**Background**

Molecular biology laboratories measure out enzymes and samples in drops of a microlitre or less, hundreds of times a day. They need an adjustable hand-held micropipette for 0.1 to 2 µL. It is worked by the thumb and moves air, so that the liquid touches only a throwaway tip.

**Goals**

- Any volume from 0.1 to 2 µL can be set by hand and read in figures, to 0.005 µL or finer.
- At 2 µL the delivered volume is within ±0.08 µL, weighed as in ISO 8655.
- A service laboratory can correct the delivery by at least ±0.1 µL without changing the reading.
- The setting can't shift by accident while pipetting.
- No press of the thumb is longer than 16 mm. Measuring takes at most 6 N, and emptying the tip fully at most 20 N.
- The hand that holds the pipette also throws off the used tip, without touching it.

**Constraints**

- It takes standard 10 µL tips. They seal on a cone that narrows from 3.6 to 2.9 mm over 8.7 mm, are 6 mm across the mouth and are pushed on 8 mm. A tight one needs 20 N to come off.
- Every control bears a thumb push of 30 N.
- Where the hand closes round it, the pipette is at most 30 mm wide and 40 mm deep. It weighs at most 120 g.
- The parts that reach into vessels come off without tools and bear steam at 121 °C.
- 20,000 are made a year, at a works cost of at most 40 euro each, with tooling spread over three years.

**Design reasoning**

**How far the thumb moves for 2 µL**

The piston's diameter sets everything else. At Ø0.4 mm, 2 µL takes 15.9 mm of stroke. With 3 mm more to blow the tip empty that is 18.9 mm, over the 16 mm allowed. At Ø1 the stroke is only 2.5 mm, and 0.01 mm of error in a stop costs 0.008 µL, four times as much as at Ø0.5.

I take Ø0.5, with an area of 0.196 mm². A screw with 50 threads an inch (lead 0.508) then moves 0.1 µL a turn, and 20 turns give 10.16 mm and 1.995 µL. A 0.5 mm pitch would give 1.963 µL and spend almost half of the ±0.08 µL on the thread alone.

**The top of the stroke moves, the bottom stays**

The setting can move either end of the stroke. If it moved the lower end, the blowout stop would have to follow it over 9.65 mm. So the lower stops stay fixed and the screw carries the upper one.

The plunger rod is a 4 mm hexagon that slides in the brass volume screw and also turns it. The hexagon's upper shoulder rests against a stop plug in the screw's head. The plug has its own M6 × 0.5 thread and can be set 1 mm each way, which is 0.2 µL. A tubular key reaches it with the lock shut and the plunger button pulled off, and an O-ring on the plug holds the correction.

**Counting twenty turns**

A micrometer scale would be cheap, but misreading it by one turn is an error of 0.1 µL. I use a drum counter. The lowest wheel turns with the screw and has 50 ticks, each worth 0.002 µL and 0.92 mm apart on a Ø14.6 drum. Once a turn its two carry teeth move an eight-tooth pinion by two teeth, and the pinion moves the next wheel by two of its twenty, which is 36°. A second pinion repeats this for the top wheel. Between carries the pinion's long teeth ride on the drum and lock.

**Holding the setting while the rod still slides**

The lock must grip the screw and not the rod. An acetal collet surrounds the screw, and a winged knob with a cone of 20° half-angle squeezes its fingers. The knob's two-start thread has a lead of 8 mm, so 45° lifts it 1 mm and frees them.

**A light first stop and a firm second one**

The stroke spring (0.6 wire, 11 coils) has a rate of 70,000 × 0.6⁴ / (8 × 7.8³ × 11) = 0.22 N/mm. It is pressed in by 14 mm at the top of the 2 µL stroke and 24.2 mm at the first stop, which gives 3.0 and 5.3 N. I estimate the seal's drag at 1.2 N, so the thumb would need 6.5 N, over the 6 N allowed. A weaker spring would hold the seal down less. Instead a ring magnet helps near the end of the stroke. It draws a disc of 430 stainless on the rod with an estimated 1.5 N, and the thumb feels about 5 N. The disc lands on an aluminium sleeve, 2.5 mm clear of the magnet.

Pressing on moves the sleeve against the blowout spring, which starts at 6.3 N and ends at 10 N, after 3 mm, on a boss in the handle. The step from 5 to nearly 13 N marks the first stop. The end takes 5.9 + 10 + 1.2 = 17 N. With 1.1 mm wire in place of 1.0 it would take about 22 N and miss the 20 N.

**A seal that must not lift**

If the seal lifts 0.01 mm in its Ø3.2 bore, it displaces up to 0.08 µL, the whole allowance. So the stroke spring stands on a retainer that presses the seal's flange onto its seat. At the top of the stroke 3.0 N holds it against 1.2 N of drag.

The seal is polyethylene with a thin lip. An O-ring of 1.27 mm cord in a 1.05 mm gap, squeezed by 17%, closes the lip on the piston. The bore is plain, as a cone would push the ring back up. Only a land 0.25 mm long touches the piston, 0.01 mm tight.

**Throwing off the tip**

Ejection could be a third stage of the plunger, but 13.2 + 12 mm is a 25 mm press. It gets its own button and pushrod, 17 mm behind the plunger. A round grip over both would be 36 mm wide, so the handle is a teardrop, about 23.5 mm wide and 36 mm deep.

A stainless strip runs from the pushrod down to a collar round the shaft. The collar stands 8.5 mm above a fitted tip, and its 12 mm of travel pushes the tip 3.5 mm down its cone.

**Materials and processes at 20,000 a year**

The cost aim decides for moulding wherever a piece needn't be metal. One glass-filled PBT moulding, the inner cylinder, holds nut, counter, collet and stop sleeve, where a machined body would need many cuts. The piston is cut from wire that is bought ground.

The handle is PC-ABS. Its walls are about 85 mm round, 85 high and 1.9 thick, 13.7 cm³. In aluminium they would add about 21 g to an estimated 106 g and break the 120 g limit. Its mould opens in two halves, with cores from both ends, and the neck's M18 × 1 thread is cut afterwards.

The shaft is PPSU for the steam. Its air way is Ø0.9 over 43 mm, too slender for a bare core pin, so it is moulded over a stainless capillary. Screw, plug, rods and stop pieces are turned from bar, and the ejector arm is stamped from quarter-hard 304 strip. O-rings, ring magnet, axle dowel, fixing screw and stop ring are bought.

**Order of assembly**

1. Set the nut in the inner cylinder. Add collet, wheels, volume screw, pinions and axle.
2. Press the disc on the rod, pass the rod up through the screw, and fit the stop plug.
3. Add stop sleeve with magnet, blowout spring, lock knob and the two halves of its retainer, then pushrod, stop ring, ejector spring and lens.
4. Lower this unit into the handle and screw it to the floor. Fit absorber and ejector button.
5. Thread stroke spring, retainer, seal and O-ring onto the piston. Grease the ring's outside, fit the shaft and tighten the coupling nut.
6. Snap on the plunger button and clip on the ejector arm. Leak test, and calibrate by weighing.

**Check against the brief**

- Range and reading: range and ticks met, 0 to 2 µL in steps of 0.002 µL. The drums' figures aren't in the model yet and have to be added.
- Delivery within ±0.08 µL: to be tested. The piston sweeps 1.995 µL.
- Correction: range met, ±0.2 µL. That the lock holds the reading against the plug's drag is to be tested.
- Setting held: to be tested.
- Press: met, 13.2 mm at 2 µL, at most 15.7 mm with the screw at its upper stop and the stop plug fully raised, and 12 mm for ejection.
- Force: to be tested. About 5 N at the first stop, at most 6 N some 2 mm before it, where the magnet pulls less, and 17 N to empty, on estimated drag and pull.
- One-handed ejection: met by layout, as the thumb has its own button for it 17 mm behind the plunger.
- Tips: fit met, with a seat of Ø3.6 to Ø2.9 over 8.7 mm. Throwing off one that needs 20 N is to be tested. I estimate that an arm of annealed 304 strip would start to yield between 21 and 34 N, which is little reserve. So the arm is quarter-hard strip, which yields at 515 MPa against 205 annealed and lifts the lower figure to 21 × 515 / 205 = 53 N. It bends less willingly, and that the collar can be bent without cracks is also to be tested.
- 30 N on every control: to be tested. The plunger button bears on the rod with 23 MPa, which ABS takes, as it yields at about 40. The lock knob's wings and stops still have to be worked out. If a tip jams, 27 N reaches the ejector arm, about half of the 53 N at which it may start to yield.
- Grip: met, 23.5 × 36 mm, and at most 25.6 × 38 mm at the flare under the hook.
- Mass: to be tested, estimated at 106 g.
- Removal without tools: met, by the hand-tightened coupling nut and the clip's tabs.
- Steam: to be tested. Shaft, arm and clip are PPSU and stainless. Seal and O-ring are taken out first.
- Cost: not costed. Pieces, assembly and tooling, spread over 60,000 pipettes, must be added up against the 40 euro before release.

Three more weak spots remain. The O-ring's squeeze can fall to about 8% with cord, bore and lip all at their loose limits. If such pieces leak, bore and lip need closer limits. The seal's land must be held between 0.485 and 0.495 mm, closer than usual for a moulding, so every pipette is leak tested. How the land wears over hundreds of strokes a day isn't shown and needs an endurance run. The plunger button's catch has sloped sides, so that it pulls off by hand, and an edge only 0.2 mm high, which may wear. If repeated pulling off rounds it, it must be made higher.

design.py (build123d, millimetres) builds the pieces and their assembly, and ends with product, the parts list, where each made piece names the folder of its shop programs. Its other words: bodies: what moves as one, the first standing still; joins: how the copies of a body hold; joints: a tree, each at 0 in the pose drawn; stops: copies that meet at the end of a range; couples: gears, screws, belts and cables; followers: pushed along until they touch; springs: their two ends; order: each copy with the way it comes from, and how far; show: about six seconds of the product at work; stands: false if it is held, hung or bolted down; pushed: stays until it is moved on; yearly: how many are made in a year; spec: the ratings, loads, sizes and flows of such a product. Part 1 of 2:

FILE: design.py
"""Adjustable air-displacement micropipette, 0.1 to 2 microlitres."""
from functools import cache
from math import acos, asin, atan2, cos, degrees, hypot, pi, radians, sin, sqrt, tan

from build123d import *

# Pipette frame: z up the plunger's axis from the handle's underside, -y toward window and hook, +y toward the ejector.

BASE = (Align.CENTER, Align.CENTER, Align.MIN)
TOP = (Align.CENTER, Align.CENTER, Align.MAX)
DRAFT = 0.6
SLOPE = tan(radians(DRAFT))
GATE_ROOM, GATE_FLAT = 0.6, 0.4  # a recess over a gate's scar, or a flat under it, keeps it off the next piece

# Metering
VOLUME, TURNS, LEAD, PISTON_D = 2, 20, 25.4 / 50, 0.5  # 50 threads an inch: the piston sweeps 0.1 uL a turn
STROKE = TURNS * LEAD
OVERRUN = 3 * LEAD  # above full scale: to dial down from, and room for the knob to lock
BLOWOUT = 3
EJECT = 12

# Handle: teardrop sections as (front radius, rear centre, rear radius)
HANDLE_L, FLOOR_T = 93, 3.5
SKIN_LOW, SKIN_TOP = (11.4, 15.5, 6), (11.8, 17, 7.3)
ROOM_LOW, ROOM_TOP = (9.25, 15.4, 4.2), (10.15, 17, 5.5)
NOTCH_Y, NOTCH_Z = 10, 85.5
FLARE_SIDE, FLARE_FRONT = 1, 3.5
HOOK_T, HOOK_FLAT, HOOK_R, HOOK_ANGLE, HOOK_W = 2.6, 22, 15.5, 86, 17
HOOK_ROWS = [(-12, 19.5), (-6, 23.5), (0, 26.5), (5, 27.5), (10, 27), (14, 25), (18, 21.5), (22, 18.5), (26, 17.5), (30, HOOK_W), (33.5, HOOK_W)]  # (along, width)
WINDOW_Z, WINDOW_IN, WINDOW_OUT = 53.7, (5.6, 16.6), (7.2, 20.6)
POINTER_W, POINTER_L = 1.2, 1.2
LABEL_Z, LABEL_H, LABEL_Y, LABEL_DEPTH = 6.5, 6.5, -7.3, 0.6
OVAL_Z, OVAL_L, OVAL_W, OVAL_DEPTH = 47.5, 43, 14, 0.35
NECK_D, NECK_PITCH, NECK_L, NECK_BORE = 18, 1, 8, 12.4  # M18 x 1, cut after moulding
BOSS_D, BOSS_BORE = 11.8, 9.2  # lower stop of the blowout
FIXING_Y, FIXING_D, FIXING_PILOT, FIXING_L, FIXING_SINK = 11.7, 2.2, 1.75, 6.5, 2  # ST2.2 screw

# Plunger button
BUTTON_Z, BUTTON_D, STEM_D, STEM_END_D, STEM_CONE = 110.5, 20, 11.5, 7, 2.2
RIM_LOW, RIM_TOP, RIM_BLEND = 12.6, 16.8, 2.2
NOTCHES, NOTCH_D, NOTCH_DEPTH, NOTCH_L = 28, 1.2, 0.3, 2.5
CAP_D, CAP_T, CAP_CROWN = 15, 1.5, 0.9
HUB_L, FINGER_T, SOCKET_PLAY = 10, 0.95, 0.05

# Lock
KNOB_Z, KNOB_D, KNOB_T = 93.8, 21, 3
WING_SPAN, WING_L, WING_W, WING_H = 29, 5, 3.5, 5.5
LOCK_SWING, LOCK_RESERVE = 45, 15  # degrees from straight across: back to the open stop, and on, to follow wear and creep
LOCK_D, LOCK_LEAD, THREAD_Z, THREAD_H, THREAD_ROOT, THREAD_FLANK, GROOVE_SPAN = 14.6, 8, 84, 1.2, 3, 20, 11.8  # moulded two-start thread
KNOB_BORE, KNOB_HOLE, CONE_D, CONE_L, CONE, SQUEEZE = 9.9, 7.4, 10.2, 2, 20, 0.04
PEG_D, PEG_L, PEG_Y, PEG_Z = 1.2, 1.5, 8.7, 80  # joins the retainer's halves
COLLET_L, COLLET_D, COLLET_BASE, FINGERS, SLIT, LUG = 10, 11.2, 2.5, 4, 1, (2, 1.5)

# Counter
WHEEL_Z, WHEEL_PITCH, WHEEL_D, DRUM_H = 45.2, 5.7, 14.6, 4.5
TICKS, TICK_W, TICK_DEPTH, TICK_SHORT, TICK_LONG = 50, 0.3, 0.15, 1, 1.6
MODULE, WHEEL_TEETH, PINION_TEETH, SHIFT, BACKLASH = 0.7, 20, 8, 0.3, 0.14
GEAR_W, LOCK_W, END_PLAY, RUN = 1.2, 1.2, 0.06, 0.2
TOOTH_GAP, DRUM_CHAMFER = 0.4, 0.2  # pinion teeth clear the drums by more than the whole stack can float
WHEEL_H = WHEEL_PITCH - END_PLAY
AXLE_Y = MODULE * (WHEEL_TEETH + PINION_TEETH) / 2
AXLE_D, AXLE_L, AXLE_HOLE, AXLE_DEPTH = 2, 22, 2.1, 22.7  # a slip fit in a cored hole
WHEEL_GATE_R, WHEEL_RECESS_R = 4.6, 5.3  # each wheel's gate runs free in a recess of the wheel below
CARRY_AT = 90 + 360 / WHEEL_TEETH  # a wheel that reads 0 has just carried
PINION_Z = WHEEL_Z + WHEEL_PITCH + GEAR_W - TOOTH_GAP - WHEEL_H

# Inner cylinder, nut, lock retainer and lens
DECK_T, NUT_DECK, FIT = 3, 5, 0.15
CHAMBER_LOW, CHAMBER_TOP = WHEEL_Z - END_PLAY, WHEEL_Z + 3 * WHEEL_PITCH
CHAMBER_R, POST_W, BOSS_R = 7.6, 9, 2.2
COLLET_Z = CHAMBER_TOP + DECK_T
NUT_L, NUT_D, NUT_SEAT_D, NUT_HOLE, NUT_TOP = 7.5, 11, 10, 9.92, CHAMBER_LOW - 0.3
NUT_Z = NUT_TOP - NUT_L
NUT_COLLAR = CHAMBER_LOW - NUT_DECK - NUT_Z
SLEEVE_D, SLEEVE_BORE, SLEEVE_TOP = 15, 12.6, 71
BEAD_D, BEAD_Z, SLEEVE_KEY = 16.6, 68.5, (18.6, 3)  # the bead takes the lock's thrust, the keys its torque
GUIDE_BORE, FLANGE_BORE = 14.1, 15.7
LENS_R, LENS_T = 7.9, 1.5

# Volume screw and stop plug
SCREW_D, SCREW_BORE, HEAD_D, HEAD_L, HEX_L = 7.94, 4.9, 9.4, 7, 10  # 5/16-50 UNS
SCREW_Z = NUT_Z - 0.8
SCREW_L = COLLET_Z + COLLET_L + STROKE + HEAD_L - SCREW_Z
SCREW_THREAD_L, KEYWAY_W, KEYWAY_DEPTH, KEYWAY_L, KEY_H = NUT_TOP - SCREW_Z + STROKE + 1.5, 1.6, 0.7, 24, 3
PLUG_D, FINE_PITCH, PLUG_L, PLUG_THREAD_L, PLUG_SET, SLOT = 6, 0.5, 9, 4.5, 1, 0.8  # M6 x 0.5; it can be set by 1 each way
PLUG_HEAD_D, PLUG_HEAD_L, PLUG_BORE, PLUG_TAP_L = 6.7, 3.5, 6.8, PLUG_L + 2 * PLUG_SET
BRAKE_D, BRAKE_CORD, BRAKE_GROOVE, BRAKE_W, BRAKE_Z = 5, 1, 5.1, 1.3, 6.8  # O-ring 5 x 1, squeezed 15%
PLUG_Z = SCREW_Z + SCREW_L - PLUG_L
KNOB_ROOF = SCREW_Z + SCREW_L + OVERRUN - LOCK_LEAD * LOCK_SWING / 360 - KNOB_Z  # the screw's upper stop

# Plunger rod
ROD_GUIDE, ROD_D = 3, 2.95
ROD_Z, ROD_AF, HEX_Z, SEAT_D = 6, 4, SCREW_Z - PLUG_SET - 0.2, 3.22  # the seat is r6 in the pull piece's H7
TANG_AF, TANG_L = 2, 15  # two flats carry the button's torque
CATCH_D, CATCH_Z, CATCH_W = 2.2, 14.2, 1.5  # groove for the button's fingers

# First stop
PULL_D, PULL_T, PULL_BORE, PULL_CHAMFER = 13.4, 3, 3.2, 0.25
RIM_Z = HEX_Z - PULL_T - STROKE
STOP_L, STOP_D, STOP_BORE, STOP_CUP, STOP_FLANGE_D, STOP_FLANGE_T, STOP_SPIGOT = 12.5, 13.9, 12, 7, 15.4, 1.5, 4
STOP_Z = RIM_Z - STOP_L
MAGNET_D, MAGNET_BORE, MAGNET_T, MAGNET_GAP = 10, 4, 3, 2.5
HOLDER_D, HOLDER_FLOOR, HOLDER_NECK, HOLDER_RELIEF = 11.8, 1.2, 5.8, 1.5
MAGNET_Z = RIM_Z - MAGNET_GAP - MAGNET_T

# Coupling nut and shaft
COUPLING_Z, COUPLING_L = -0.7, 15
COUPLING_ROWS = [(11.2, 0), (10.9, -6), (10.4, -9.8), (9.4, -13), (8.2, -COUPLING_L)]
FLUTES, FLUTE_R, FLUTE_L, FLUTE_AT = 8, 4.5, 17, (13.75, -17)
SHAFT_ROWS = [(7.45, -2.5), (7.2, -22), (4.45, -23.5), (4.1, -52), (2.95, -52.6), (2.45, -93.3), (1.8, -94.3), (1.45, -103)]  # ramp for the collar; seat for 10 uL tips, 6 across the mouth, pushed on 8
SHAFT_FLANGE_D, SHAFT_FLANGE_T, SHAFT_SPIGOT = 16.6, 2.5, 3
SEAT_Z, GLAND_MOUTH, GLAND_LEAD, GLAND_D, GLAND_L = -48, 3.75, 0.7, 3.2, 2  # a lead-in, then a plain bore that squeezes the O-ring by 17% and can't push the seal off its seat
LINER_D, LINER_BORE, LINER_L, NOZZLE_BORE = 1.6, 0.9, 43, 1.1  # a bare core pin would be too slender for this air way
LINER_Z = SEAT_Z - GLAND_L - 1.5  # under a funnel for the piston
SHAFT_BORES = [(10.7, 9.9, 1.5), (9.9, 9.4, -19.5), (9.4, 5.9, -21.5), (5.9, 5.3, SEAT_Z),
               (GLAND_MOUTH, GLAND_D, SEAT_Z - GLAND_LEAD), (GLAND_D, GLAND_D, SEAT_Z - GLAND_L), (GLAND_D, LINER_BORE, LINER_Z)]  # (top, bottom, down to)

# Piston and seal
SEAL_Z = SEAT_Z - NECK_L
SEAL_D, SEAL_T, SEAL_BOSS_D, SEAL_BOSS_L = 5, 0.8, 3, 0.5
ORING_D, ORING_CORD = 1.07, 1.27  # AS568-002, 60 Shore; fitted with a film of silicone grease on its outside, the piston stays dry
LIP_D, LIP_L, SEAL_BORE, SEAL_LAND, SEAL_RELIEF, SEAL_MOUTH = 1.1, 1.2, PISTON_D - 0.01, 0.25, 0.6, 1.6
RETAINER_L, RETAINER_D, RETAINER_T, RETAINER_HOLE, FUNNEL_L, SPIGOT_D, SPIGOT_L = 35.7, 9, 1.5, 1, 2.5, 6.9, 2
RETAINER_Z = SEAL_Z + SEAL_T
PISTON_HEAD_D, PISTON_HEAD_T, SOCKET_L, PISTON_STEM, PISTON_STEM_L = 8.6, 2, 1.5, (3.9, 2.9), 43.5
PISTON_L, PISTON_HOLE, PISTON_GRIP = 41, 0.55, 5  # it still reaches through the seal when the stroke spring is free
POINT_D, POINT_L = 0.2, 0.5

# Ejector
PUSH_Y, PUSH_D, PUSH_GUIDE, KNURL_L = 17, 3, 3.2, 6
THUMB_TOP, THUMB_Y, THUMB_HOLE, ABSORBER_D, ABSORBER_L = 99.5, 10.95, 15.5, 6, 4
POCKET_Y, POCKET = THUMB_Y + 2.4, (8.6, 2.4)  # cores out the button
LUG_LOW, LUG_TOP = CHAMBER_TOP + PUSH_Y * SLOPE, COLLET_Z - PUSH_Y * SLOPE
THUMB_Z = LUG_TOP + EJECT + ABSORBER_L
RING_GROOVE, RING_D, RING_T = 2.3, 6, 0.6  # DIN 6799 2.3
CLIP_Z, CLIP_H, CLIP_W, JAW_L, JAW_T, JAW_W, BARB = -7.5, 7, 6.6, 7, 1.05, 3, 0.4
LEAF_L, TAB_L, TAB_W, TAB_IN, TAB_OUT = 4, 4, 1.8, 3.6, (5.2, 4.65)  # squeeze tabs
PILOT_D, PILOT_L, SNAP_LOW, SNAP_L, SNAP_D = 2, 6.5, 5.4, 2, 2.1  # the pushrod's end
ARM_T, ARM_BEND_R, ARM_HOLE, ARM_HOLE_Z = 0.76, 8, 2, CLIP_Z - 4
ARM_PATH = [(13.8, CLIP_Z - 1), (13.8, -16), (11.3, -30), (5.1, -38), (5.1, -59.5), (3.5, -66), (3.5, -85)]  # middle of the strip
ARM_WIDTHS = [(4.6, ARM_PATH[0][1]), (4.6, CLIP_Z - CLIP_H), (6, -17), (6, -30), (5.6, -58), (4.6, -67), (4.6, -83.2), (3, -84)]
COLLAR_R, COLLAR_CORNER, COLLAR_LIP, COLLAR_SEAM, COLLAR_END, COLLAR_H = 2.75, 0.8, 0.8, 0.1, -94.5, 5.2
SCALLOP_R = 5.2
SCALLOP_AT = (-COLLAR_R, COLLAR_END + COLLAR_H + SCALLOP_R)

# Springs as (wire, outside, active coils, free length, fitted length)
STROKE_SPRING = (0.6, 8.4, 11, 39, ROD_Z + SOCKET_L - PISTON_HEAD_T - RETAINER_Z - RETAINER_L)
BLOWOUT_SPRING = (1, 14.4, 3, 15.4, STOP_Z + STOP_SPIGOT - FLOOR_T)
EJECTOR_SPRING = (0.4, 4.2, 40, 78, LUG_LOW - RING_T - FLOOR_T)

ROLL, TILT, AXIS_H = 20.4, 1.4, 11.4
POSE = Pos(0, 0, AXIS_H) * Rot(0, TILT, 0) * Rot(-ROLL, 0, 0) * Rot(0, -90, 0)


def turned(*profile):
    """A solid of revolution about z from (radius, z) corners."""
    with BuildPart() as body:
        with BuildSketch(Plane.XZ):
            with BuildLine():
                Polyline(*profile, close=True)
            make_face()
        revolve(axis=Axis.Z)
    return body.part


def gate_flat(d):
    """The plane of a flat on the +x side of a flange, facing the axis."""
    return Plane((d / 2 - GATE_FLAT, 0, 0), z_dir=(-1, 0, 0))


def drafted(*profile):
    """A wide slab along x from (y, z) corners."""
    with BuildPart() as slab:
        with BuildSketch(Plane.YZ):
            with BuildLine():
                Polyline(*profile, close=True)
            make_face()
        extrude(amount=30, both=True)
    return slab.part


def shelf(low, top, parting=0):
    """A slab that thins by the draft to both sides of a parting across y."""
    fall = 30 * SLOPE
    return drafted((parting, low), (parting + 30, low + fall), (parting + 30, top - fall), (parting, top), (parting - 30, top - fall), (parting - 30, low + fall))


def teardrop(z, front_r, rear_y, rear_r, front_y=0):
    """Two circles on the y axis and their tangents, at height z."""
    lean = asin((front_r - rear_r) / (rear_y - front_y))
    fx, fy, rx, ry = front_r * cos(lean), front_y + front_r * sin(lean), rear_r * cos(lean), rear_y + rear_r * sin(lean)
    with BuildSketch() as outline:
        with BuildLine():
            ThreePointArc((-fx, fy), (0, front_y - front_r), (fx, fy))
            Line((fx, fy), (rx, ry))
            ThreePointArc((rx, ry), (0, rear_y + rear_r), (-rx, ry))
            Line((-rx, ry), (-fx, fy))
        make_face()
    return Pos(0, 0, z) * outline.face()


def blend(low, top, share, less):
    front_r, rear_y, rear_r = (a + (b - a) * share for a, b in zip(low, top))
    return front_r - less, rear_y, rear_r - less


def skin(z, less=0):
    return blend(SKIN_LOW, SKIN_TOP, z / HANDLE_L, less)


def room(z, less=0):
    return blend(ROOM_LOW, ROOM_TOP, (z - FLOOR_T) / (HANDLE_L - FLOOR_T), less)


def tapered(section, low, top, less=0):
    return Solid.make_loft([teardrop(z, *section(z, less)).outer_wire() for z in (low, top)], ruled=True)


def hook_section(along, width, thickness=HOOK_T):
    """A crowned slot across the hook's middle line, which runs flat and then curls down."""
    turn = max(along - HOOK_FLAT, 0) / HOOK_R
    origin = (0, -min(along, HOOK_FLAT) - HOOK_R * sin(turn), HANDLE_L - HOOK_T / 2 - HOOK_R * (1 - cos(turn)))
    crown = width / 90
    edge = thickness / 2 - crown
    x = width / 2 - edge
    with BuildLine() as outline:
        for side in (1, -1):
            ThreePointArc((side * x, side * edge), (0, side * thickness / 2), (-side * x, side * edge))
            ThreePointArc((-side * x, side * edge), (-side * width / 2, 0), (-side * x, -side * edge))
    return Plane(origin, (1, 0, 0), (0, -cos(turn), -sin(turn))) * Wire(outline.edges())


@cache
def handle_body():
    """The handle's outside."""
    tip_r = HOOK_W / 2
    tip = HOOK_FLAT + HOOK_R * radians(HOOK_ANGLE) - tip_r
    rows = HOOK_ROWS + [(tip + tip_r * sin(radians(a)), HOOK_W * cos(radians(a)), HOOK_T * t) for a, t in ((0, 1), (20, 1), (38, 1), (54, 0.95), (68, 0.8), (80, 0.5))]
    flare_h = HANDLE_L - HOOK_T / 2 - NOTCH_Z
    with BuildPart() as body:
        add(tapered(skin, 0, NOTCH_Z))
        chamfer(body.edges().group_by(Axis.Z)[0], 0.4)
        add(Rot(0, 0, 90) * drafted((0, 0), (15, 15 * SLOPE), (15, -1), (-15, -1), (-15, 15 * SLOPE)), mode=Mode.SUBTRACT)  # draft on the underside
        flare = []
        for share in (0, 0.2, 0.4, 0.6, 0.8, 1):
            z, out = NOTCH_Z + flare_h * share, share**3
            front_r, rear_y, rear_r = skin(z)
            flare.append(teardrop(z, front_r + FLARE_SIDE * out, rear_y, rear_r, -FLARE_FRONT * out).outer_wire())
        add(Solid.make_loft(flare))
        add(Solid.make_loft([hook_section(*row) for row in rows]))
        with Locations((0, NOTCH_Y, NOTCH_Z)):  # notch for the ejector button
            Box(40, 20, 20, align=(Align.CENTER, Align.MIN, Align.MIN), mode=Mode.SUBTRACT)
        rim = body.faces().filter_by(Plane.XY).sort_by_distance((0, PUSH_Y, NOTCH_Z))[0]
        fillet(rim.edges().filter_by(lambda edge: edge.center().Y > NOTCH_Y + 1), 0.7)
        with BuildPart(mode=Mode.SUBTRACT):  # label recess
            with Locations((0, LABEL_Y, LABEL_Z)):
                Box(30, 10, LABEL_H, align=(Align.CENTER, Align.MAX, Align.CENTER))
            add(tapered(skin, 0, NOTCH_Z, LABEL_DEPTH), mode=Mode.SUBTRACT)
        with BuildPart(mode=Mode.SUBTRACT):  # oval panels
            with BuildSketch(Plane.YZ):
                with Locations((0, OVAL_Z)):
                    Ellipse(OVAL_W / 2, OVAL_L / 2)
            extrude(amount=20, both=True)
            add(tapered(skin, 0, NOTCH_Z, OVAL_DEPTH), mode=Mode.SUBTRACT)
        r, root = NECK_D / 2, NECK_D / 2 - 0.7 * NECK_PITCH
        add(turned((0, 1), (root, 1), (root, -1.5), (r, -2.2), (r, 0.7 - NECK_L), (root, -NECK_L), (0, -NECK_L)))
    return body.part


@cache
def handle_room():
    """The long core: the handle's inside, round the boss that ends the blowout."""
    with BuildPart() as core:
        add(tapered(room, FLOOR_T, HANDLE_L + 30))
        add(turned((0, 0), (BOSS_D / 2 + 0.1, 0), (BOSS_D / 2, STOP_Z - BLOWOUT), (0, STOP_Z - BLOWOUT)), mode=Mode.SUBTRACT)
    return core.part


@cache
def handle_holes():
    """The short core: neck bore, pushrod guide and screw hole."""
    with BuildPart() as core:
        add(turned((0, -30), (NECK_BORE / 2 + 0.25, -30), (NECK_BORE / 2, -4), (BOSS_BORE / 2 + 0.15, -1), (BOSS_BORE / 2, STOP_Z - BLOWOUT), (0, STOP_Z - BLOWOUT)))
        for y, d, z in ((PUSH_Y, PUSH_GUIDE + 0.1, FLOOR_T), (FIXING_Y, FIXING_D + 0.2, FLOOR_T), (FIXING_Y, 4.6, FIXING_SINK)):
            with Locations((0, y, z)):
                Cylinder(d / 2, 30 + z, align=TOP)
    return core.part


@cache
def handle_window():
    """The window's slide: bevelled walls, and the pointer at the lower end."""
    inner, outer = room(WINDOW_Z)[0], skin(WINDOW_Z)[0]
    sill = WINDOW_Z - WINDOW_IN[1] / 2
    with BuildPart() as slide:
        for y in (inner - 1.5, outer + 1.5):
            share = (y - inner) / (outer - inner)
            with BuildSketch(Plane.XZ.offset(y)):
                with Locations((0, WINDOW_Z)):
                    Rectangle(*(a + (b - a) * share for a, b in zip(WINDOW_IN, WINDOW_OUT)))
        loft()
        extrude(slide.faces().sort_by(Axis.Y)[0], amount=50, taper=-DRAFT)
        with BuildSketch(Plane.XZ.offset(inner - 2)):
            Polygon((-POINTER_W / 2, sill - 1.5), (POINTER_W / 2, sill - 1.5), (POINTER_W / 2, sill), (0.15, sill + POINTER_L), (-0.15, sill + POINTER_L), (-POINTER_W / 2, sill), align=None)
        extrude(amount=3, mode=Mode.SUBTRACT)
    return slide.part


def make_handle():
    with BuildPart() as handle:
        add(handle_body())
        for tool in (handle_room(), handle_holes(), handle_window()):
            add(tool, mode=Mode.SUBTRACT)
    return handle.part


def cylinder_cores():
    """The lower bore with the nut's seat, the upper bore for the collet, and one pin through both lugs of the axle."""
    deck, shoulder = CHAMBER_LOW - NUT_DECK, STOP_Z + STOP_SPIGOT + STOP_FLANGE_T
    lower = turned((0, -20), (FLANGE_BORE / 2 + 0.4, -20), (FLANGE_BORE / 2, shoulder), (GUIDE_BORE / 2 + 0.1, shoulder), (GUIDE_BORE / 2 - 0.15, deck),
                   (NUT_HOLE / 2, deck), (NUT_HOLE / 2, WHEEL_Z), (0, WHEEL_Z))
    upper = turned((0, CHAMBER_TOP - 0.1), (SCREW_D / 2 + FIT, CHAMBER_TOP - 0.1), (SCREW_D / 2 + FIT, COLLET_Z), (SLEEVE_BORE / 2 - 0.1, COLLET_Z),
                   (SLEEVE_BORE / 2 + 0.2, SLEEVE_TOP + 20), (0, SLEEVE_TOP + 20))
    with BuildPart() as keyed:
        add(upper)
        with Locations((0, 0, COLLET_Z)):  # keyway for the collet
            Box(COLLET_D + 2 * RUN, LUG[0] + RUN, LUG[1] + RUN, align=TOP)
    with BuildPart() as pin:
        with Locations((0, AXLE_Y, COLLET_Z - AXLE_DEPTH)):
            Cylinder(AXLE_HOLE / 2, 2 * AXLE_DEPTH, align=BASE)
    return lower, keyed.part, pin.part

def make_inner_cylinder(drilled=True):
    back, rise = AXLE_Y - BOSS_R, 20 * SLOPE
    bosses = [(AXLE_Y, back, COLLET_Z - AXLE_DEPTH - 1.7, PINION_Z - END_PLAY), (AXLE_Y, back, PINION_Z + 2 * WHEEL_PITCH, COLLET_Z - 1), (FIXING_Y, FLANGE_BORE / 2, FLOOR_T, FLOOR_T + 8)]
    with BuildPart() as cylinder:
        add(turned((0, FLOOR_T), (room(FLOOR_T, FIT)[0], FLOOR_T), (room(COLLET_Z, FIT)[0], COLLET_Z - 1), (SLEEVE_D / 2, COLLET_Z),
                   (SLEEVE_D / 2, BEAD_Z), (BEAD_D / 2, BEAD_Z), (BEAD_D / 2, SLEEVE_TOP), (0, SLEEVE_TOP)))
        with Locations((0, 0, BEAD_Z)):  # keys for the lock retainer
            Box(*SLEEVE_KEY, BEAD_Z - COLLET_Z + 1, align=TOP)
        with BuildPart():  # the pushrod's lug keys it in the handle
            extrude(teardrop(CHAMBER_TOP, *room(CHAMBER_TOP, FIT - 0.05)), amount=DECK_T, dir=(0, 0, 1))
            add(shelf(CHAMBER_TOP, COLLET_Z), mode=Mode.INTERSECT)
            split(bisect_by=Plane.XZ.offset(GATE_FLAT - sum(room(CHAMBER_TOP, FIT)[1:])))  # flat for the gate
        with BuildPart(mode=Mode.SUBTRACT):  # counter chamber between two posts
            add(drafted((back + 3, CHAMBER_LOW - 0.04), (back, CHAMBER_LOW), (back - 20, CHAMBER_LOW - rise), (back - 20, CHAMBER_TOP + rise), (back, CHAMBER_TOP), (back + 3, CHAMBER_TOP + 0.04)))
            with BuildSketch(Plane.XY.offset(SCREW_Z)):
                Polygon((CHAMBER_R, POST_W / 2), (CHAMBER_R + 0.1, -POST_W / 2), (12, -POST_W / 2), (12, POST_W / 2), align=None)
                mirror(about=Plane.YZ)
            extrude(amount=COLLET_Z - SCREW_Z, mode=Mode.SUBTRACT)
        for y, front, low, top in bosses:  # for the axle and the fixing screw
            with BuildPart():
                with BuildSketch(Plane.XY.offset(low)):
                    Polygon((-BOSS_R - 0.1, front), (BOSS_R + 0.1, front), (BOSS_R, y), (-BOSS_R, y), align=None)
                    with Locations((0, y)):
                        Circle(BOSS_R)
                extrude(amount=top - low)
                add(shelf(low, top, front), mode=Mode.INTERSECT)
        add(cylinder_cores(), mode=Mode.SUBTRACT)
        if drilled:
            for y, d, low, top in ((PUSH_Y, PUSH_GUIDE, CHAMBER_TOP, COLLET_Z), (FIXING_Y, FIXING_PILOT, FLOOR_T, FLOOR_T + FIXING_L)):
                with Locations((0, y, low)):
                    Cylinder(d / 2, top - low, align=BASE, mode=Mode.SUBTRACT)
    return cylinder.part


def make_volume_nut():
    r, seat = NUT_D / 2, NUT_SEAT_D / 2
    with BuildPart() as nut:
        add(turned((0, 0), (r, 0), (r, NUT_COLLAR), (seat, NUT_COLLAR), (seat, NUT_L - 0.3), (seat - 0.3, NUT_L), (0, NUT_L)))
        Hole(SCREW_D / 2)
    return nut.part


def lock_thread(play, *turns):
    """Half a turn of the lock's trapezoidal thread, with its play below, cut off at the groove's ends as they lie after each of the turns."""
    root, crest, z, lean = LOCK_D / 2, LOCK_D / 2 + THREAD_H + play, THREAD_Z - LOCK_LEAD / 4, tan(radians(THREAD_FLANK))
    flank = [(r, THREAD_ROOT / 2 - (r - root) * lean) for r in (root - 0.3, crest)]
    with BuildPart() as ridge:
        with BuildLine() as path:
            Helix(LOCK_LEAD, LOCK_LEAD / 2, root, (0, 0, z))
        with BuildSketch(Plane.XZ):
            Polygon(*((r, z - half - play) for r, half in flank), *((r, z + half) for r, half in flank[::-1]), align=None)
        sweep(path=path.line, is_frenet=True)
        for turn in turns:
            with Locations((0, 0, THREAD_Z)):
                Box(GROOVE_SPAN, 2 * LOCK_D, 2 * LOCK_LEAD, rotation=(0, 0, turn), mode=Mode.INTERSECT)
    return Rot(0, 0, -90) * ridge.part


def retainer_ends():
    """It drafts both ends of the lock retainer."""
    return Rot(0, 0, 90) * shelf(COLLET_Z + RUN, HANDLE_L)


def make_lock_retainer():
    """One of two like halves. They close round the knob and under the cylinder's bead, and the handle keeps them shut; the ends of their grooves stop the knob."""
    bore, rib, recess = LOCK_D / 2 + FIT, (SLEEVE_D + RUN) / 2, BEAD_D / 2 + FIT
    with BuildPart() as half:
        add(turned((rib, COLLET_Z), (room(COLLET_Z, FIT)[0], COLLET_Z), (room(HANDLE_L, FIT)[0], HANDLE_L), (bore, HANDLE_L), (bore, SLEEVE_TOP + 1), (recess, SLEEVE_TOP + RUN), (recess, BEAD_Z), (rib, BEAD_Z)))
        add(retainer_ends(), mode=Mode.INTERSECT)
        split(bisect_by=Plane.YZ)
        add(lock_thread(RUN, 0), mode=Mode.SUBTRACT)
        with Locations((0, 0, BEAD_Z + RUN)):  # notch for the cylinder's key
            Box(2 * BEAD_D, SLEEVE_KEY[1] + FIT, DECK_T + 2, align=TOP, mode=Mode.SUBTRACT)
        with Locations(Plane.YZ), Locations((PEG_Y, PEG_Z)):
            Cylinder(PEG_D / 2, PEG_L, align=TOP)
        with Locations(Plane.YZ), Locations((-PEG_Y, PEG_Z)):
            Cylinder(PEG_D / 2 - 0.02, PEG_L + RUN, align=BASE, mode=Mode.SUBTRACT)
    return half.part


def make_lens():
    height = CHAMBER_TOP - CHAMBER_LOW
    with BuildPart() as lens:
        add(turned((LENS_R, 0), (LENS_R + LENS_T, 0.1), (LENS_R + LENS_T, height - 0.1), (LENS_R, height)))
        split(bisect_by=Plane.XZ.offset(POST_W / 2))
    return lens.part


def gear_tooth(teeth, shift, tip_r):
    """One involute tooth along +x, from the centre out."""
    pitch_r, pressure = MODULE * teeth / 2, radians(20)
    base_r = pitch_r * cos(pressure)
    half = (MODULE * (pi / 2 + 2 * shift * tan(pressure)) - BACKLASH / 2) / (2 * pitch_r) + tan(pressure) - pressure
    flank = []
    for k in range(5):
        r = base_r + (tip_r - base_r) * k / 4
        roll = acos(min(base_r / r, 1))
        flank.append((r * cos(half - tan(roll) + roll), r * sin(half - tan(roll) + roll)))
    other = [(x, -y) for x, y in flank]
    with BuildSketch() as tooth:
        with BuildLine():
            Polyline(flank[0], (0, 0), other[0])
            Spline(*other)
            ThreePointArc(other[-1], (tip_r, 0), flank[-1])
            Spline(*flank)
        make_face()
    return tooth.sketch


def root_radius(teeth, shift):
    return MODULE * (teeth / 2 - 1.25 + shift)


def counter_wheel(geared):
    """A drum with two carry teeth on top, and between them the notch that frees the pinion."""
    tooth, root_r, half = gear_tooth(WHEEL_TEETH, -SHIFT, WHEEL_D / 2 + 0.2), root_radius(WHEEL_TEETH, -SHIFT), 180 / WHEEL_TEETH
    low, notch = GEAR_W if geared else 0, DRUM_H - LOCK_W - TOOTH_GAP
    with BuildPart() as wheel:
        add(turned((0, low), (WHEEL_D / 2 + 1, low), (WHEEL_D / 2 + 1, DRUM_H - DRUM_CHAMFER - 1), (WHEEL_D / 2 - DRUM_CHAMFER, DRUM_H), (0, DRUM_H)))
        with BuildSketch(Plane.XY.offset(notch)):
            Polygon((0, 0), (WHEEL_D, -WHEEL_D * tan(radians(half))), (WHEEL_D, WHEEL_D * tan(radians(half))), align=None)
        extrude(amount=DRUM_H, mode=Mode.SUBTRACT)
        for z, height, count in ((notch, WHEEL_H - notch, 2), (0, GEAR_W, WHEEL_TEETH))[:1 + geared]:
            with BuildSketch(Plane.XY.offset(z)):
                Circle(root_r)
                with PolarLocations(0, count, -half, 2 * half * count):
                    add(tooth)
            extrude(amount=height)
        Cylinder(WHEEL_D / 2, 3 * WHEEL_H, rotation=(0, 0, 180), mode=Mode.INTERSECT)
        bore, floor = (SCREW_D + RUN) / 2, WHEEL_H - GATE_ROOM
        add(turned((0, 0), (bore, 0), (bore + floor * SLOPE, floor), (WHEEL_RECESS_R, floor), (WHEEL_RECESS_R, WHEEL_H), (0, WHEEL_H)), mode=Mode.SUBTRACT)
    return wheel.part


def make_scale_wheel():
    with BuildPart() as wheel:
        add(counter_wheel(geared=False))
        with Locations((SCREW_D / 2 - KEYWAY_DEPTH + 0.1, 0, 0)):
            Box(1.5, KEYWAY_W - FIT, KEY_H, align=(Align.MIN, Align.CENTER, Align.MIN))
        for count, length in ((TICKS, TICK_SHORT), (10, TICK_LONG)):
            with PolarLocations(WHEEL_D / 2, count, 270 - CARRY_AT):
                Box(2 * TICK_DEPTH, TICK_W, length, align=BASE, mode=Mode.SUBTRACT)
    return wheel.part


def make_number_wheel():
    return counter_wheel(geared=True)


def make_pinion():
    """Four long teeth ride on the drum and lock it between carries."""
    tooth = gear_tooth(PINION_TEETH, SHIFT, MODULE * (PINION_TEETH / 2 + 1 + SHIFT) - 0.05)
    drum_top = WHEEL_Z + DRUM_H - PINION_Z
    with BuildPart() as pinion:
        Cylinder(root_radius(PINION_TEETH, SHIFT), WHEEL_H, align=BASE)
        for low, start in ((drum_top + TOOTH_GAP, 0), (drum_top - LOCK_W, 45)):
            with BuildSketch(Plane.XY.offset(low)):
                with PolarLocations(0, PINION_TEETH // 2, start):
                    add(tooth)
            extrude(amount=WHEEL_H - low)
        Hole((AXLE_D + RUN) / 2)
    return pinion.part


def make_volume_screw():
    r, head, neck, floor = SCREW_D / 2, HEAD_D / 2, SCREW_L - HEAD_L, SCREW_L - PLUG_HEAD_L - PLUG_SET
    with BuildPart() as screw:
        add(turned((0, 0), (r - 0.4, 0), (r, 0.4), (r, neck), (head, neck), (head, SCREW_L),
                   (PLUG_BORE / 2 + 0.3, SCREW_L), (PLUG_BORE / 2, SCREW_L - 0.5), (PLUG_BORE / 2, floor), (PLUG_D / 2, floor), (PLUG_D / 2, SCREW_L - PLUG_TAP_L),
                   (PLUG_D / 2 - FINE_PITCH / 2, SCREW_L - PLUG_TAP_L), (PLUG_D / 2 - FINE_PITCH / 2, SCREW_L - PLUG_TAP_L - 1), (SCREW_BORE / 2, SCREW_L - PLUG_TAP_L - 1.2), (SCREW_BORE / 2, HEX_L), (0, HEX_L - 1.5)))
        with BuildSketch():
            RegularPolygon((ROD_AF + 0.1) / 2, 6, major_radius=False)
        extrude(amount=HEX_L + 1, mode=Mode.SUBTRACT)
        with BuildSketch(Plane.YZ.offset(r - KEYWAY_DEPTH)):
            SlotOverall(2 * KEYWAY_L, KEYWAY_W, rotation=90)
        extrude(amount=2, mode=Mode.SUBTRACT)
    return screw.part


def make_stop_plug():
    """The calibration screw. With the lock shut and the button pulled off, a tubular key turns it against the drag of its O-ring."""
    r, head, root, neck = PLUG_D / 2, PLUG_HEAD_D / 2, BRAKE_GROOVE / 2, PLUG_L - PLUG_HEAD_L
    low, top = BRAKE_Z - BRAKE_W / 2, BRAKE_Z + BRAKE_W / 2
    with BuildPart() as plug:
        add(turned((0, 0), (r - 0.4, 0), (r, 0.4), (r, PLUG_THREAD_L), (r - 0.4, PLUG_THREAD_L), (r - 0.4, neck), (head, neck),
                   (head, low), (root, low), (root, top), (head, top), (head, PLUG_L), (0, PLUG_L)))
        Hole(ROD_GUIDE / 2)
        with Locations((0, 0, PLUG_L)):  # slot for the key
            Box(2 * PLUG_D, SLOT, SLOT, align=TOP, mode=Mode.SUBTRACT)
    return plug.part


def make_plunger_rod():
    r, low, top, end = ROD_D / 2, HEX_Z - ROD_Z, PLUG_Z - ROD_Z, BUTTON_Z - ROD_Z
    catch = end + CATCH_Z
    with BuildPart() as rod:
        add(turned((0, 0), (r - 0.3, 0), (r, 0.3), (r, low - PULL_T - 0.5), (SEAT_D / 2, low - PULL_T), (SEAT_D / 2, low), (r, low), (r, catch - CATCH_W),
                   (CATCH_D / 2, catch - CATCH_W), (CATCH_D / 2, catch), (r, catch), (r, end + TANG_L - 0.4), (r - 0.4, end + TANG_L), (0, end + TANG_L)))
        with BuildSketch(Plane.XY.offset(low)):
            RegularPolygon(ROD_AF / 2, 6, major_radius=False)
        extrude(amount=top - low)
        with Locations((0, 0, end)), PolarLocations(TANG_AF / 2, 2):
            Box(1, ROD_D, TANG_L, align=(Align.MIN, Align.CENTER, Align.MIN), mode=Mode.SUBTRACT)
    return rod.part


def make_pull_piece():
    with BuildPart() as disc:
        Cylinder(PULL_D / 2, PULL_T, align=BASE)
        with Locations((0, 0, PULL_T)):
            CounterSinkHole(PULL_BORE / 2, PULL_BORE / 2 + PULL_CHAMFER, counter_sink_angle=60)
    return disc.part


def make_stop_sleeve():
    flange, floor = STOP_SPIGOT + STOP_FLANGE_T, STOP_L - STOP_CUP
    with BuildPart() as sleeve:
        add(turned((PLUG_D / 2, 0), (BOSS_D / 2, 0), (BOSS_D / 2, STOP_SPIGOT), (STOP_FLANGE_D / 2, STOP_SPIGOT), (STOP_FLANGE_D / 2, flange), (STOP_D / 2, flange),
                   (STOP_D / 2, STOP_L), (STOP_BORE / 2, STOP_L), (STOP_BORE / 2, floor), (PLUG_D / 2, floor)))
    return sleeve.part


def make_magnet_holder():
    r, cup, top = PLUG_D / 2, HOLDER_NECK + HOLDER_FLOOR, HOLDER_NECK + HOLDER_FLOOR + MAGNET_T
    with BuildPart() as holder:
        add(turned((0, 0), (r - 0.4, 0), (r, 0.4), (r, HOLDER_NECK - HOLDER_RELIEF), (r - 0.4, HOLDER_NECK - HOLDER_RELIEF), (r - 0.4, HOLDER_NECK), (HOLDER_D / 2, HOLDER_NECK), (HOLDER_D / 2, top),
                   (MAGNET_D / 2 + 0.1, top), (MAGNET_D / 2 + 0.1, cup), (0, cup)))
        Hole(ROD_GUIDE / 2)
        Box(2 * PLUG_D, SLOT, SLOT, align=BASE, mode=Mode.SUBTRACT)  # sets the magnet's gap, on the bench
    return holder.part


def make_collet():
    """The knob's cone presses its fingers onto the volume screw; unlocked, they only drag lightly."""
    r, tip, grip = COLLET_D / 2, CONE_D / 2 + SQUEEZE, SCREW_D / 2 - SQUEEZE
    with BuildPart() as collet:
        add(turned((grip + 0.3, 0), (r + 0.1, 0), (r, COLLET_L - (r - tip) / tan(radians(CONE))), (tip, COLLET_L), (grip, COLLET_L), (grip, COLLET_L - 2.5), (grip + 0.2, COLLET_L - 3)))
        with Locations((0, 0, COLLET_BASE)), PolarLocations(0, FINGERS // 2, 45, 180):
            Wedge(2 * COLLET_D, COLLET_L, SLIT, 0, -0.1, 2 * COLLET_D, SLIT + 0.1, rotation=(90, 0, 0), align=(Align.CENTER, Align.MIN, Align.CENTER), mode=Mode.SUBTRACT)
        with PolarLocations(grip + 0.35, 2):
            Box(r - grip - 0.4, *LUG, align=(Align.MIN, Align.CENTER, Align.MAX))
    return collet.part


def knob_slab():
    """It drafts the underside of the knob's disc and wings."""
    return Rot(0, 0, 90) * shelf(0, 2 * WING_H)


def make_lock_knob():
    r, bore, hole, lean = LOCK_D / 2, KNOB_BORE / 2, KNOB_HOLE / 2, tan(radians(CONE))
    collet_top = COLLET_Z + COLLET_L - KNOB_Z
    end = collet_top - CONE_L
    with BuildPart() as knob:
        Cylinder(KNOB_D / 2, KNOB_T, align=BASE)
        fillet(knob.edges().group_by(Axis.Z)[-1], 0.6)
        with BuildPart() as wings:
            with BuildSketch():
                with PolarLocations((WING_SPAN - WING_L) / 2, 2):
                    SlotOverall(WING_L, WING_W)
            extrude(amount=WING_H, taper=DRAFT)
            fillet(wings.edges().group_by(Axis.Z)[-1], 0.8)
        add(knob_slab(), mode=Mode.INTERSECT)
        with Locations((0, 0, end)):
            Cylinder(r, 1 - end, align=BASE)
        with PolarLocations(0, 2):
            add(Pos(0, 0, -KNOB_Z) * lock_thread(0, -LOCK_SWING, LOCK_RESERVE))
        add(turned((0, end), (CONE_D / 2 + CONE_L * lean, end), (bore, collet_top + (CONE_D / 2 - bore) / lean), (bore - 0.15, KNOB_ROOF), (hole, KNOB_ROOF),
                   (hole + 0.05, KNOB_T - 1.5), (STEM_D / 2 - 0.5, KNOB_T - 1.5), (STEM_D / 2 + 0.5, KNOB_T), (0, KNOB_T)), mode=Mode.SUBTRACT)
    return knob.part


def make_plunger_button():
    """It slides over the rod's flats until two fingers snap into the groove, and pulls off by hand."""
    r, stem, recess = BUTTON_D / 2, STEM_D / 2, RIM_TOP - CAP_T
    socket, inner, tip = (TANG_AF + SOCKET_PLAY, ROD_D + SOCKET_PLAY), (ROD_D + SOCKET_PLAY) / 2, CATCH_D / 2 + 0.05
    with BuildPart() as button:
        with BuildSketch(Plane.XZ) as section:
            with BuildLine():
                Polyline((0, 0), (STEM_END_D / 2, 0), (stem - 0.05, STEM_CONE), (stem + 0.05, RIM_LOW - 1), (r, RIM_LOW), (r + 0.05, RIM_TOP - 0.5), (CAP_D / 2, RIM_TOP), (CAP_D / 2, recess),
                         (CAP_D / 2 - 1.2, recess), (stem - 1.9, RIM_LOW), (stem - 2, HUB_L), (0, HUB_L), close=True)
            make_face()
            for x, z, size in ((stem, RIM_LOW - 1, RIM_BLEND), (r, RIM_LOW, 0.7), (r, RIM_TOP - 0.5, 1.3)):
                fillet(section.vertices().sort_by_distance((x, z, 0))[0], size)
        revolve(axis=Axis.Z)
        with BuildSketch(Plane.YZ):
            Trapezoid(2 * (inner + HUB_L * SLOPE), HUB_L, 90 - DRAFT, align=(Align.CENTER, Align.MIN))
        extrude(amount=socket[0] / 2, both=True, mode=Mode.SUBTRACT)
        with BuildSketch(Plane.YZ):
            Polygon((inner, HUB_L), (inner + FINGER_T + 0.1, HUB_L), (inner + FINGER_T, TANG_L - 0.3), (inner, TANG_L - 0.3), (inner, CATCH_Z), (tip, CATCH_Z - 0.35), (tip, CATCH_Z - 0.55), (inner - 0.03, CATCH_Z - 1.3), align=None)
            mirror(about=Plane.YZ)
        extrude(amount=socket[0] / 2, both=True)
        with Locations((0, 0, RIM_LOW + NOTCH_L)), PolarLocations(r + NOTCH_D / 2 - NOTCH_DEPTH, NOTCHES, 180 / NOTCHES):
            Cylinder(NOTCH_D / 2, 2 * NOTCH_L, align=TOP, mode=Mode.SUBTRACT)
    return button.part


def make_button_cap():
    r = (CAP_D - RUN) / 2
    with BuildPart() as cap:
        with BuildSketch(Plane.XZ):
            with BuildLine():
                Polyline((0, CAP_T + CAP_CROWN), (0, 0), (r, 0), (r, CAP_T))
                TangentArc((0, CAP_T + CAP_CROWN), (r, CAP_T), tangent=(1, 0))
            make_face()
        revolve(axis=Axis.Z)
    return cap.part


def make_coupling_nut():
    thread_end, lip = -NECK_L - 0.5 - COUPLING_Z, -NECK_L - SHAFT_FLANGE_T - COUPLING_Z
    minor, hole = (NECK_D - NECK_PITCH) / 2, SHAFT_ROWS[0][0] + 0.1
    with BuildPart(mode=Mode.PRIVATE) as flute:
        with BuildSketch(Plane.XZ):
            Ellipse(FLUTE_R, FLUTE_L)
            split(bisect_by=Plane.YZ)
        revolve(axis=Axis.Z)
    with BuildPart() as nut:
        with BuildSketch(Plane.XZ):
            with BuildLine():
                Spline(*COUPLING_ROWS)
                Polyline(COUPLING_ROWS[0], (NECK_D / 2, 0), (NECK_D / 2, thread_end), (minor + 0.03, thread_end), (minor, lip), (hole + 0.1, lip), (hole, -COUPLING_L), COUPLING_ROWS[-1])
            make_face()
        revolve(axis=Axis.Z)
        with Locations((0, 0, FLUTE_AT[1])), PolarLocations(FLUTE_AT[0], FLUTES):
            add(flute.part, mode=Mode.SUBTRACT)
    return nut.part


def shaft_bore():
    """The corners of the shaft's bore, from its mouth to the liner."""
    tops = [SHAFT_SPIGOT, *(z for _, _, z in SHAFT_BORES)]
    return list(dict.fromkeys(corner for (d0, d1, z1), z0 in zip(SHAFT_BORES, tops) for corner in ((d0 / 2, z0), (d1 / 2, z1))))

def make_shaft(hollow=True):
    flange, spigot, end, low = SHAFT_FLANGE_D / 2, NECK_BORE / 2 - 0.05, SHAFT_ROWS[-1][1], LINER_Z - LINER_L
    with BuildPart() as shaft:
        add(turned((spigot, SHAFT_SPIGOT), (spigot, 0), (flange, 0), (flange, -SHAFT_FLANGE_T), *SHAFT_ROWS,
                   (NOZZLE_BORE / 2, end), (NOZZLE_BORE / 2, low), (LINER_BORE / 2, low), *shaft_bore()[::-1]))
        fillet(shaft.edges().group_by(Axis.Z)[0].sort_by(SortBy.RADIUS)[-1], 0.5)
        split(bisect_by=gate_flat(SHAFT_FLANGE_D))
        if hollow:
            add(Pos(0, 0, LINER_Z) * make_liner(), mode=Mode.SUBTRACT)
    return shaft.part


def make_liner():
    with BuildPart() as tube:
        Cylinder(LINER_D / 2, LINER_L, align=TOP)
        Hole(LINER_BORE / 2)
    return tube.part


def make_seal():
    """The O-ring keeps its thin lip closed on the piston, which only a short land touches; the flange rests on the shaft's shoulder."""
    end, lip, bore = -SEAL_BOSS_L - LIP_L, LIP_D / 2, SEAL_BORE / 2
    with BuildPart() as seal:
        add(turned((SEAL_MOUTH / 2, SEAL_T), (SEAL_D / 2, SEAL_T), (SEAL_D / 2, 0), (SEAL_BOSS_D / 2, 0), (SEAL_BOSS_D / 2, -SEAL_BOSS_L), (lip, -SEAL_BOSS_L),
                   (lip, end + 0.06), (lip - 0.06, end), (bore, end), (bore, end + SEAL_LAND), (SEAL_RELIEF / 2, -SEAL_BOSS_L), (SEAL_RELIEF / 2, -0.1)))
        split(bisect_by=gate_flat(SEAL_D))
    return seal.part


def make_seal_retainer():
    """Its floor is a funnel that leads the piston into the seal."""
    under, top = RETAINER_L - RETAINER_T, RETAINER_L + SPIGOT_L
    with BuildPart() as retainer:
        add(turned((RETAINER_HOLE / 2, 0), (SEAL_D / 2 + 0.05, 0), (SEAL_D / 2 + 0.05 + under * SLOPE, under), (RETAINER_D / 2, under), (RETAINER_D / 2, RETAINER_L), (SPIGOT_D / 2, RETAINER_L), (SPIGOT_D / 2, top),
                   (PISTON_STEM[1] / 2 + 0.1 + top * SLOPE, top), (PISTON_STEM[1] / 2 + 0.1, FUNNEL_L), (RETAINER_HOLE / 2, 0.5)))
        split(bisect_by=gate_flat(RETAINER_D))
    return retainer.part


def make_piston_head(drilled=True):
    under, socket = SOCKET_L - PISTON_HEAD_T, (ROD_GUIDE + RUN) / 2
    with BuildPart() as head:
        add(turned((0, 0), (socket, 0), (socket, SOCKET_L), (PISTON_HEAD_D / 2, SOCKET_L), (PISTON_HEAD_D / 2, under), (SPIGOT_D / 2, under), (SPIGOT_D / 2, under - SPIGOT_L),
                   (PISTON_STEM[0] / 2, under - SPIGOT_L), (PISTON_STEM[1] / 2, -PISTON_STEM_L), (0, -PISTON_STEM_L)))
        split(bisect_by=gate_flat(PISTON_HEAD_D))
        if drilled:
            with Locations((0, 0, -PISTON_STEM_L)):
                Cylinder(PISTON_HOLE / 2, PISTON_GRIP, align=BASE, mode=Mode.SUBTRACT)
    return head.part


def make_piston():  # too thin for the grinder, so cut from wire that is sold ground to 0.002
    with BuildPart() as piston:
        add(turned((0, 0), (PISTON_D / 2, 0), (PISTON_D / 2, POINT_L - PISTON_L), (POINT_D / 2, -PISTON_L), (0, -PISTON_L)))
    return piston.part


def make_ejector_button():
    height, outline = THUMB_TOP - THUMB_Z, room(THUMB_Z - EJECT, 0.3)
    with BuildPart() as button:
        with BuildSketch() as plan:
            add(teardrop(0, *outline))
            split(bisect_by=Plane.XZ.offset(-THUMB_Y), keep=Keep.BOTTOM)
            fillet(plan.vertices().group_by(Axis.Y)[0], 1)
        extrude(amount=height, dir=(0, 0, 1), taper=DRAFT)
        fillet(button.edges().group_by(Axis.Z)[-1], 0.7)
        with BuildSketch():
            with Locations((0, POCKET_Y)):
                SlotOverall(*POCKET)
        extrude(amount=THUMB_HOLE, taper=DRAFT, mode=Mode.SUBTRACT)
        r, grip = PUSH_D / 2, THUMB_HOLE - KNURL_L
        with Locations((0, PUSH_Y)):
            add(turned((0, 0), (r + 0.15, 0), (r + 0.05, grip - 0.3), (r - 0.02, grip), (r - 0.02, THUMB_HOLE), (0, THUMB_HOLE)), mode=Mode.SUBTRACT)
    return button.part


def make_pushrod():
    r, top, ring = PUSH_D / 2, THUMB_Z + THUMB_HOLE - CLIP_Z, LUG_LOW - CLIP_Z
    with BuildPart() as rod:
        add(turned((0, -PILOT_L), (PILOT_D / 2 - 0.3, -PILOT_L), (PILOT_D / 2, 0.3 - PILOT_L), (PILOT_D / 2, 0), (r, 0), (r, top - 0.3), (r - 0.3, top), (0, top)))
        for low, width, groove_r in ((SNAP_LOW, SNAP_L, SNAP_D / 2), (ring - RING_T - 0.05, RING_T + 0.05, RING_GROOVE / 2)):
            add(turned((groove_r, low), (r, low), (r, low + width), (groove_r, low + width)), mode=Mode.SUBTRACT)
    return rod.part


def make_shock_absorber():
    with BuildPart() as ring:
        Cylinder(ABSORBER_D / 2, ABSORBER_L, align=TOP)
        Hole(PUSH_D / 2 - 0.1)
    return ring.part


def collar_bends():
    """Each half of the collar: a tight corner, a short flat and the wrap round the shaft, as (degrees, mm, degrees)."""
    x, y = ARM_WIDTHS[-1][0] / 2, ARM_PATH[-1][0] - ARM_T / 2 - COLLAR_CORNER
    reach, rise = hypot(x, y), COLLAR_R - COLLAR_CORNER
    corner = degrees(atan2(x, y) + acos(rise / reach))
    return corner, sqrt(reach**2 - rise**2), 180 - corner - degrees(atan2(COLLAR_LIP + COLLAR_SEAM / 2, COLLAR_R))


@cache
def make_ejector_arm():
    corner, flat, wrap = collar_bends()
    (back, top), neck = ARM_PATH[-1], ARM_WIDTHS[-1][0] / 2
    with BuildPart() as arm:
        with BuildSketch(Plane.YZ):  # joggled strip
            with BuildLine():
                FilletPolyline(*ARM_PATH[:-1], (back, COLLAR_END), radius=ARM_BEND_R + ARM_T / 2)
                offset(amount=ARM_T / 2, side=Side.BOTH, kind=Kind.ARC)
            make_face()
        extrude(amount=5, both=True)
        with BuildSketch(Plane.XZ):
            side = [(w / 2, z) for w, z in ARM_WIDTHS] + [(neck, COLLAR_END)]
            Polygon(*side[::-1], *((-x, z) for x, z in side), align=None)
            with Locations((0, ARM_HOLE_Z)):  # keys it in the clip
                Circle(ARM_HOLE / 2, mode=Mode.SUBTRACT)
        extrude(amount=20, both=True, mode=Mode.INTERSECT)
        with BuildPart():  # collar; its back is flat for the bends
            with BuildSketch(Plane.XY.offset(COLLAR_END)):
                with BuildLine():
                    ends = []
                    for side in (-ARM_T / 2, ARM_T / 2):
                        first = JernArc((neck, back + side), (1, 0), COLLAR_CORNER + ARM_T / 2 + side, -corner)
                        run = PolarLine(first @ 1, flat, -corner)
                        last = JernArc(run @ 1, run % 1, COLLAR_R + ARM_T / 2 + side, -wrap)
                        ends.append(PolarLine(last @ 1, COLLAR_LIP, -corner - wrap) @ 1)
                    Line(*ends)
                    Line((neck, back - ARM_T / 2), (neck, back + ARM_T / 2))
                make_face()
                mirror(about=Plane.YZ)
            extrude(amount=top - COLLAR_END, dir=(0, 0, 1))
            with BuildSketch(Plane.YZ):
                with Locations(SCALLOP_AT):
                    Circle(SCALLOP_R)
            extrude(amount=5, both=True, mode=Mode.SUBTRACT)
    return arm.part


def make_release_clip(hollow=True):
    """Square barbs hold it on the pushrod; squeezing the tabs rocks them open. Its origin lies on the arm's middle plane, level with the pushrod's shoulder."""
    rod_y, half = PUSH_Y - ARM_PATH[0][0], CLIP_W / 2
    inner, tip, catch, waist = PUSH_D / 2 + 0.05, PUSH_D / 2 - BARB, SNAP_LOW + 0.05, (PILOT_D + RUN) / 2 + JAW_T
    front, back, leaf = rod_y - JAW_W / 2, rod_y + JAW_W / 2, inner + JAW_T
    with BuildPart() as clip:
        with BuildSketch(Plane.XY.offset(-CLIP_H)):
            Polygon((0, -1.5), (half - 0.2, -1.5), (half, 0), (half - 0.1, 0.8), (waist + 0.1, front), (waist, back), (1.2, rod_y + 2.3), (0, rod_y + 2.3), align=None)
            mirror(about=Plane.YZ)
        extrude(amount=CLIP_H + 1)
        add(shelf(-CLIP_H, rod_y * SLOPE), mode=Mode.INTERSECT)
        with BuildPart():  # on each side a leaf, its barb and its tab
            with BuildSketch(Plane.XZ.offset(-front)):
                Polygon((inner, -1), (waist, -1), (leaf, 0), (leaf, LEAF_L), (TAB_IN, LEAF_L), (TAB_IN, -TAB_L), (CLIP_W, -TAB_L), (CLIP_W, LEAF_L), (leaf, JAW_L),
                        (inner + 0.1, JAW_L), (tip, JAW_L - 0.9), (tip, catch), (inner, catch), align=None)
                mirror(about=Plane.YZ)
            extrude(amount=JAW_W, dir=(0, 1, 0))
            with BuildSketch():
                Polygon((0, front), (TAB_OUT[0], front), (TAB_OUT[1], front + TAB_W), (TAB_IN, front + TAB_W), (leaf + 0.1, back), (0, back), align=None)
                mirror(about=Plane.YZ)
            extrude(amount=JAW_L, both=True, mode=Mode.INTERSECT)
        with Locations((0, rod_y, 0)):
            Hole((PILOT_D + RUN) / 2, 2 * CLIP_H)
        if hollow:
            add(Pos(0, -ARM_PATH[0][0], -CLIP_Z) * make_ejector_arm(), mode=Mode.SUBTRACT)
    return clip.part


def make_spring(wire, outside, coils, free, fitted):
    with BuildPart() as spring:
        Cylinder(outside / 2, fitted, align=BASE)
        Hole(outside / 2 - wire)
    return spring.part


def make_stroke_spring():
    return make_spring(*STROKE_SPRING)


def make_blowout_spring():
    return make_spring(*BLOWOUT_SPRING)


def make_ejector_spring():
    return make_spring(*EJECTOR_SPRING)


def make_magnet():
    with BuildPart() as magnet:
        Cylinder(MAGNET_D / 2, MAGNET_T, align=BASE)
        Hole(MAGNET_BORE / 2)
        fillet(magnet.edges().filter_by(GeomType.CIRCLE), 0.2)
    return magnet.part


def make_o_ring(bore=ORING_D, cord=ORING_CORD):
    with BuildPart() as ring:
        Torus((bore + cord) / 2, cord / 2)
    return ring.part


def make_plug_ring():
    return make_o_ring(BRAKE_D, BRAKE_CORD)


def make_axle():
    with BuildPart() as pin:
        Cylinder(AXLE_D / 2, AXLE_L, align=BASE)
        chamfer(pin.edges().filter_by(GeomType.CIRCLE), 0.2)
    return pin.part


def make_stop_ring():
    with BuildPart() as ring:
        Cylinder(RING_D / 2, RING_T, align=BASE)
        Hole(RING_GROOVE / 2)
        Box(RING_D, 0.84 * RING_GROOVE, RING_T, align=(Align.MIN, Align.CENTER, Align.MIN), mode=Mode.SUBTRACT)
    return ring.part
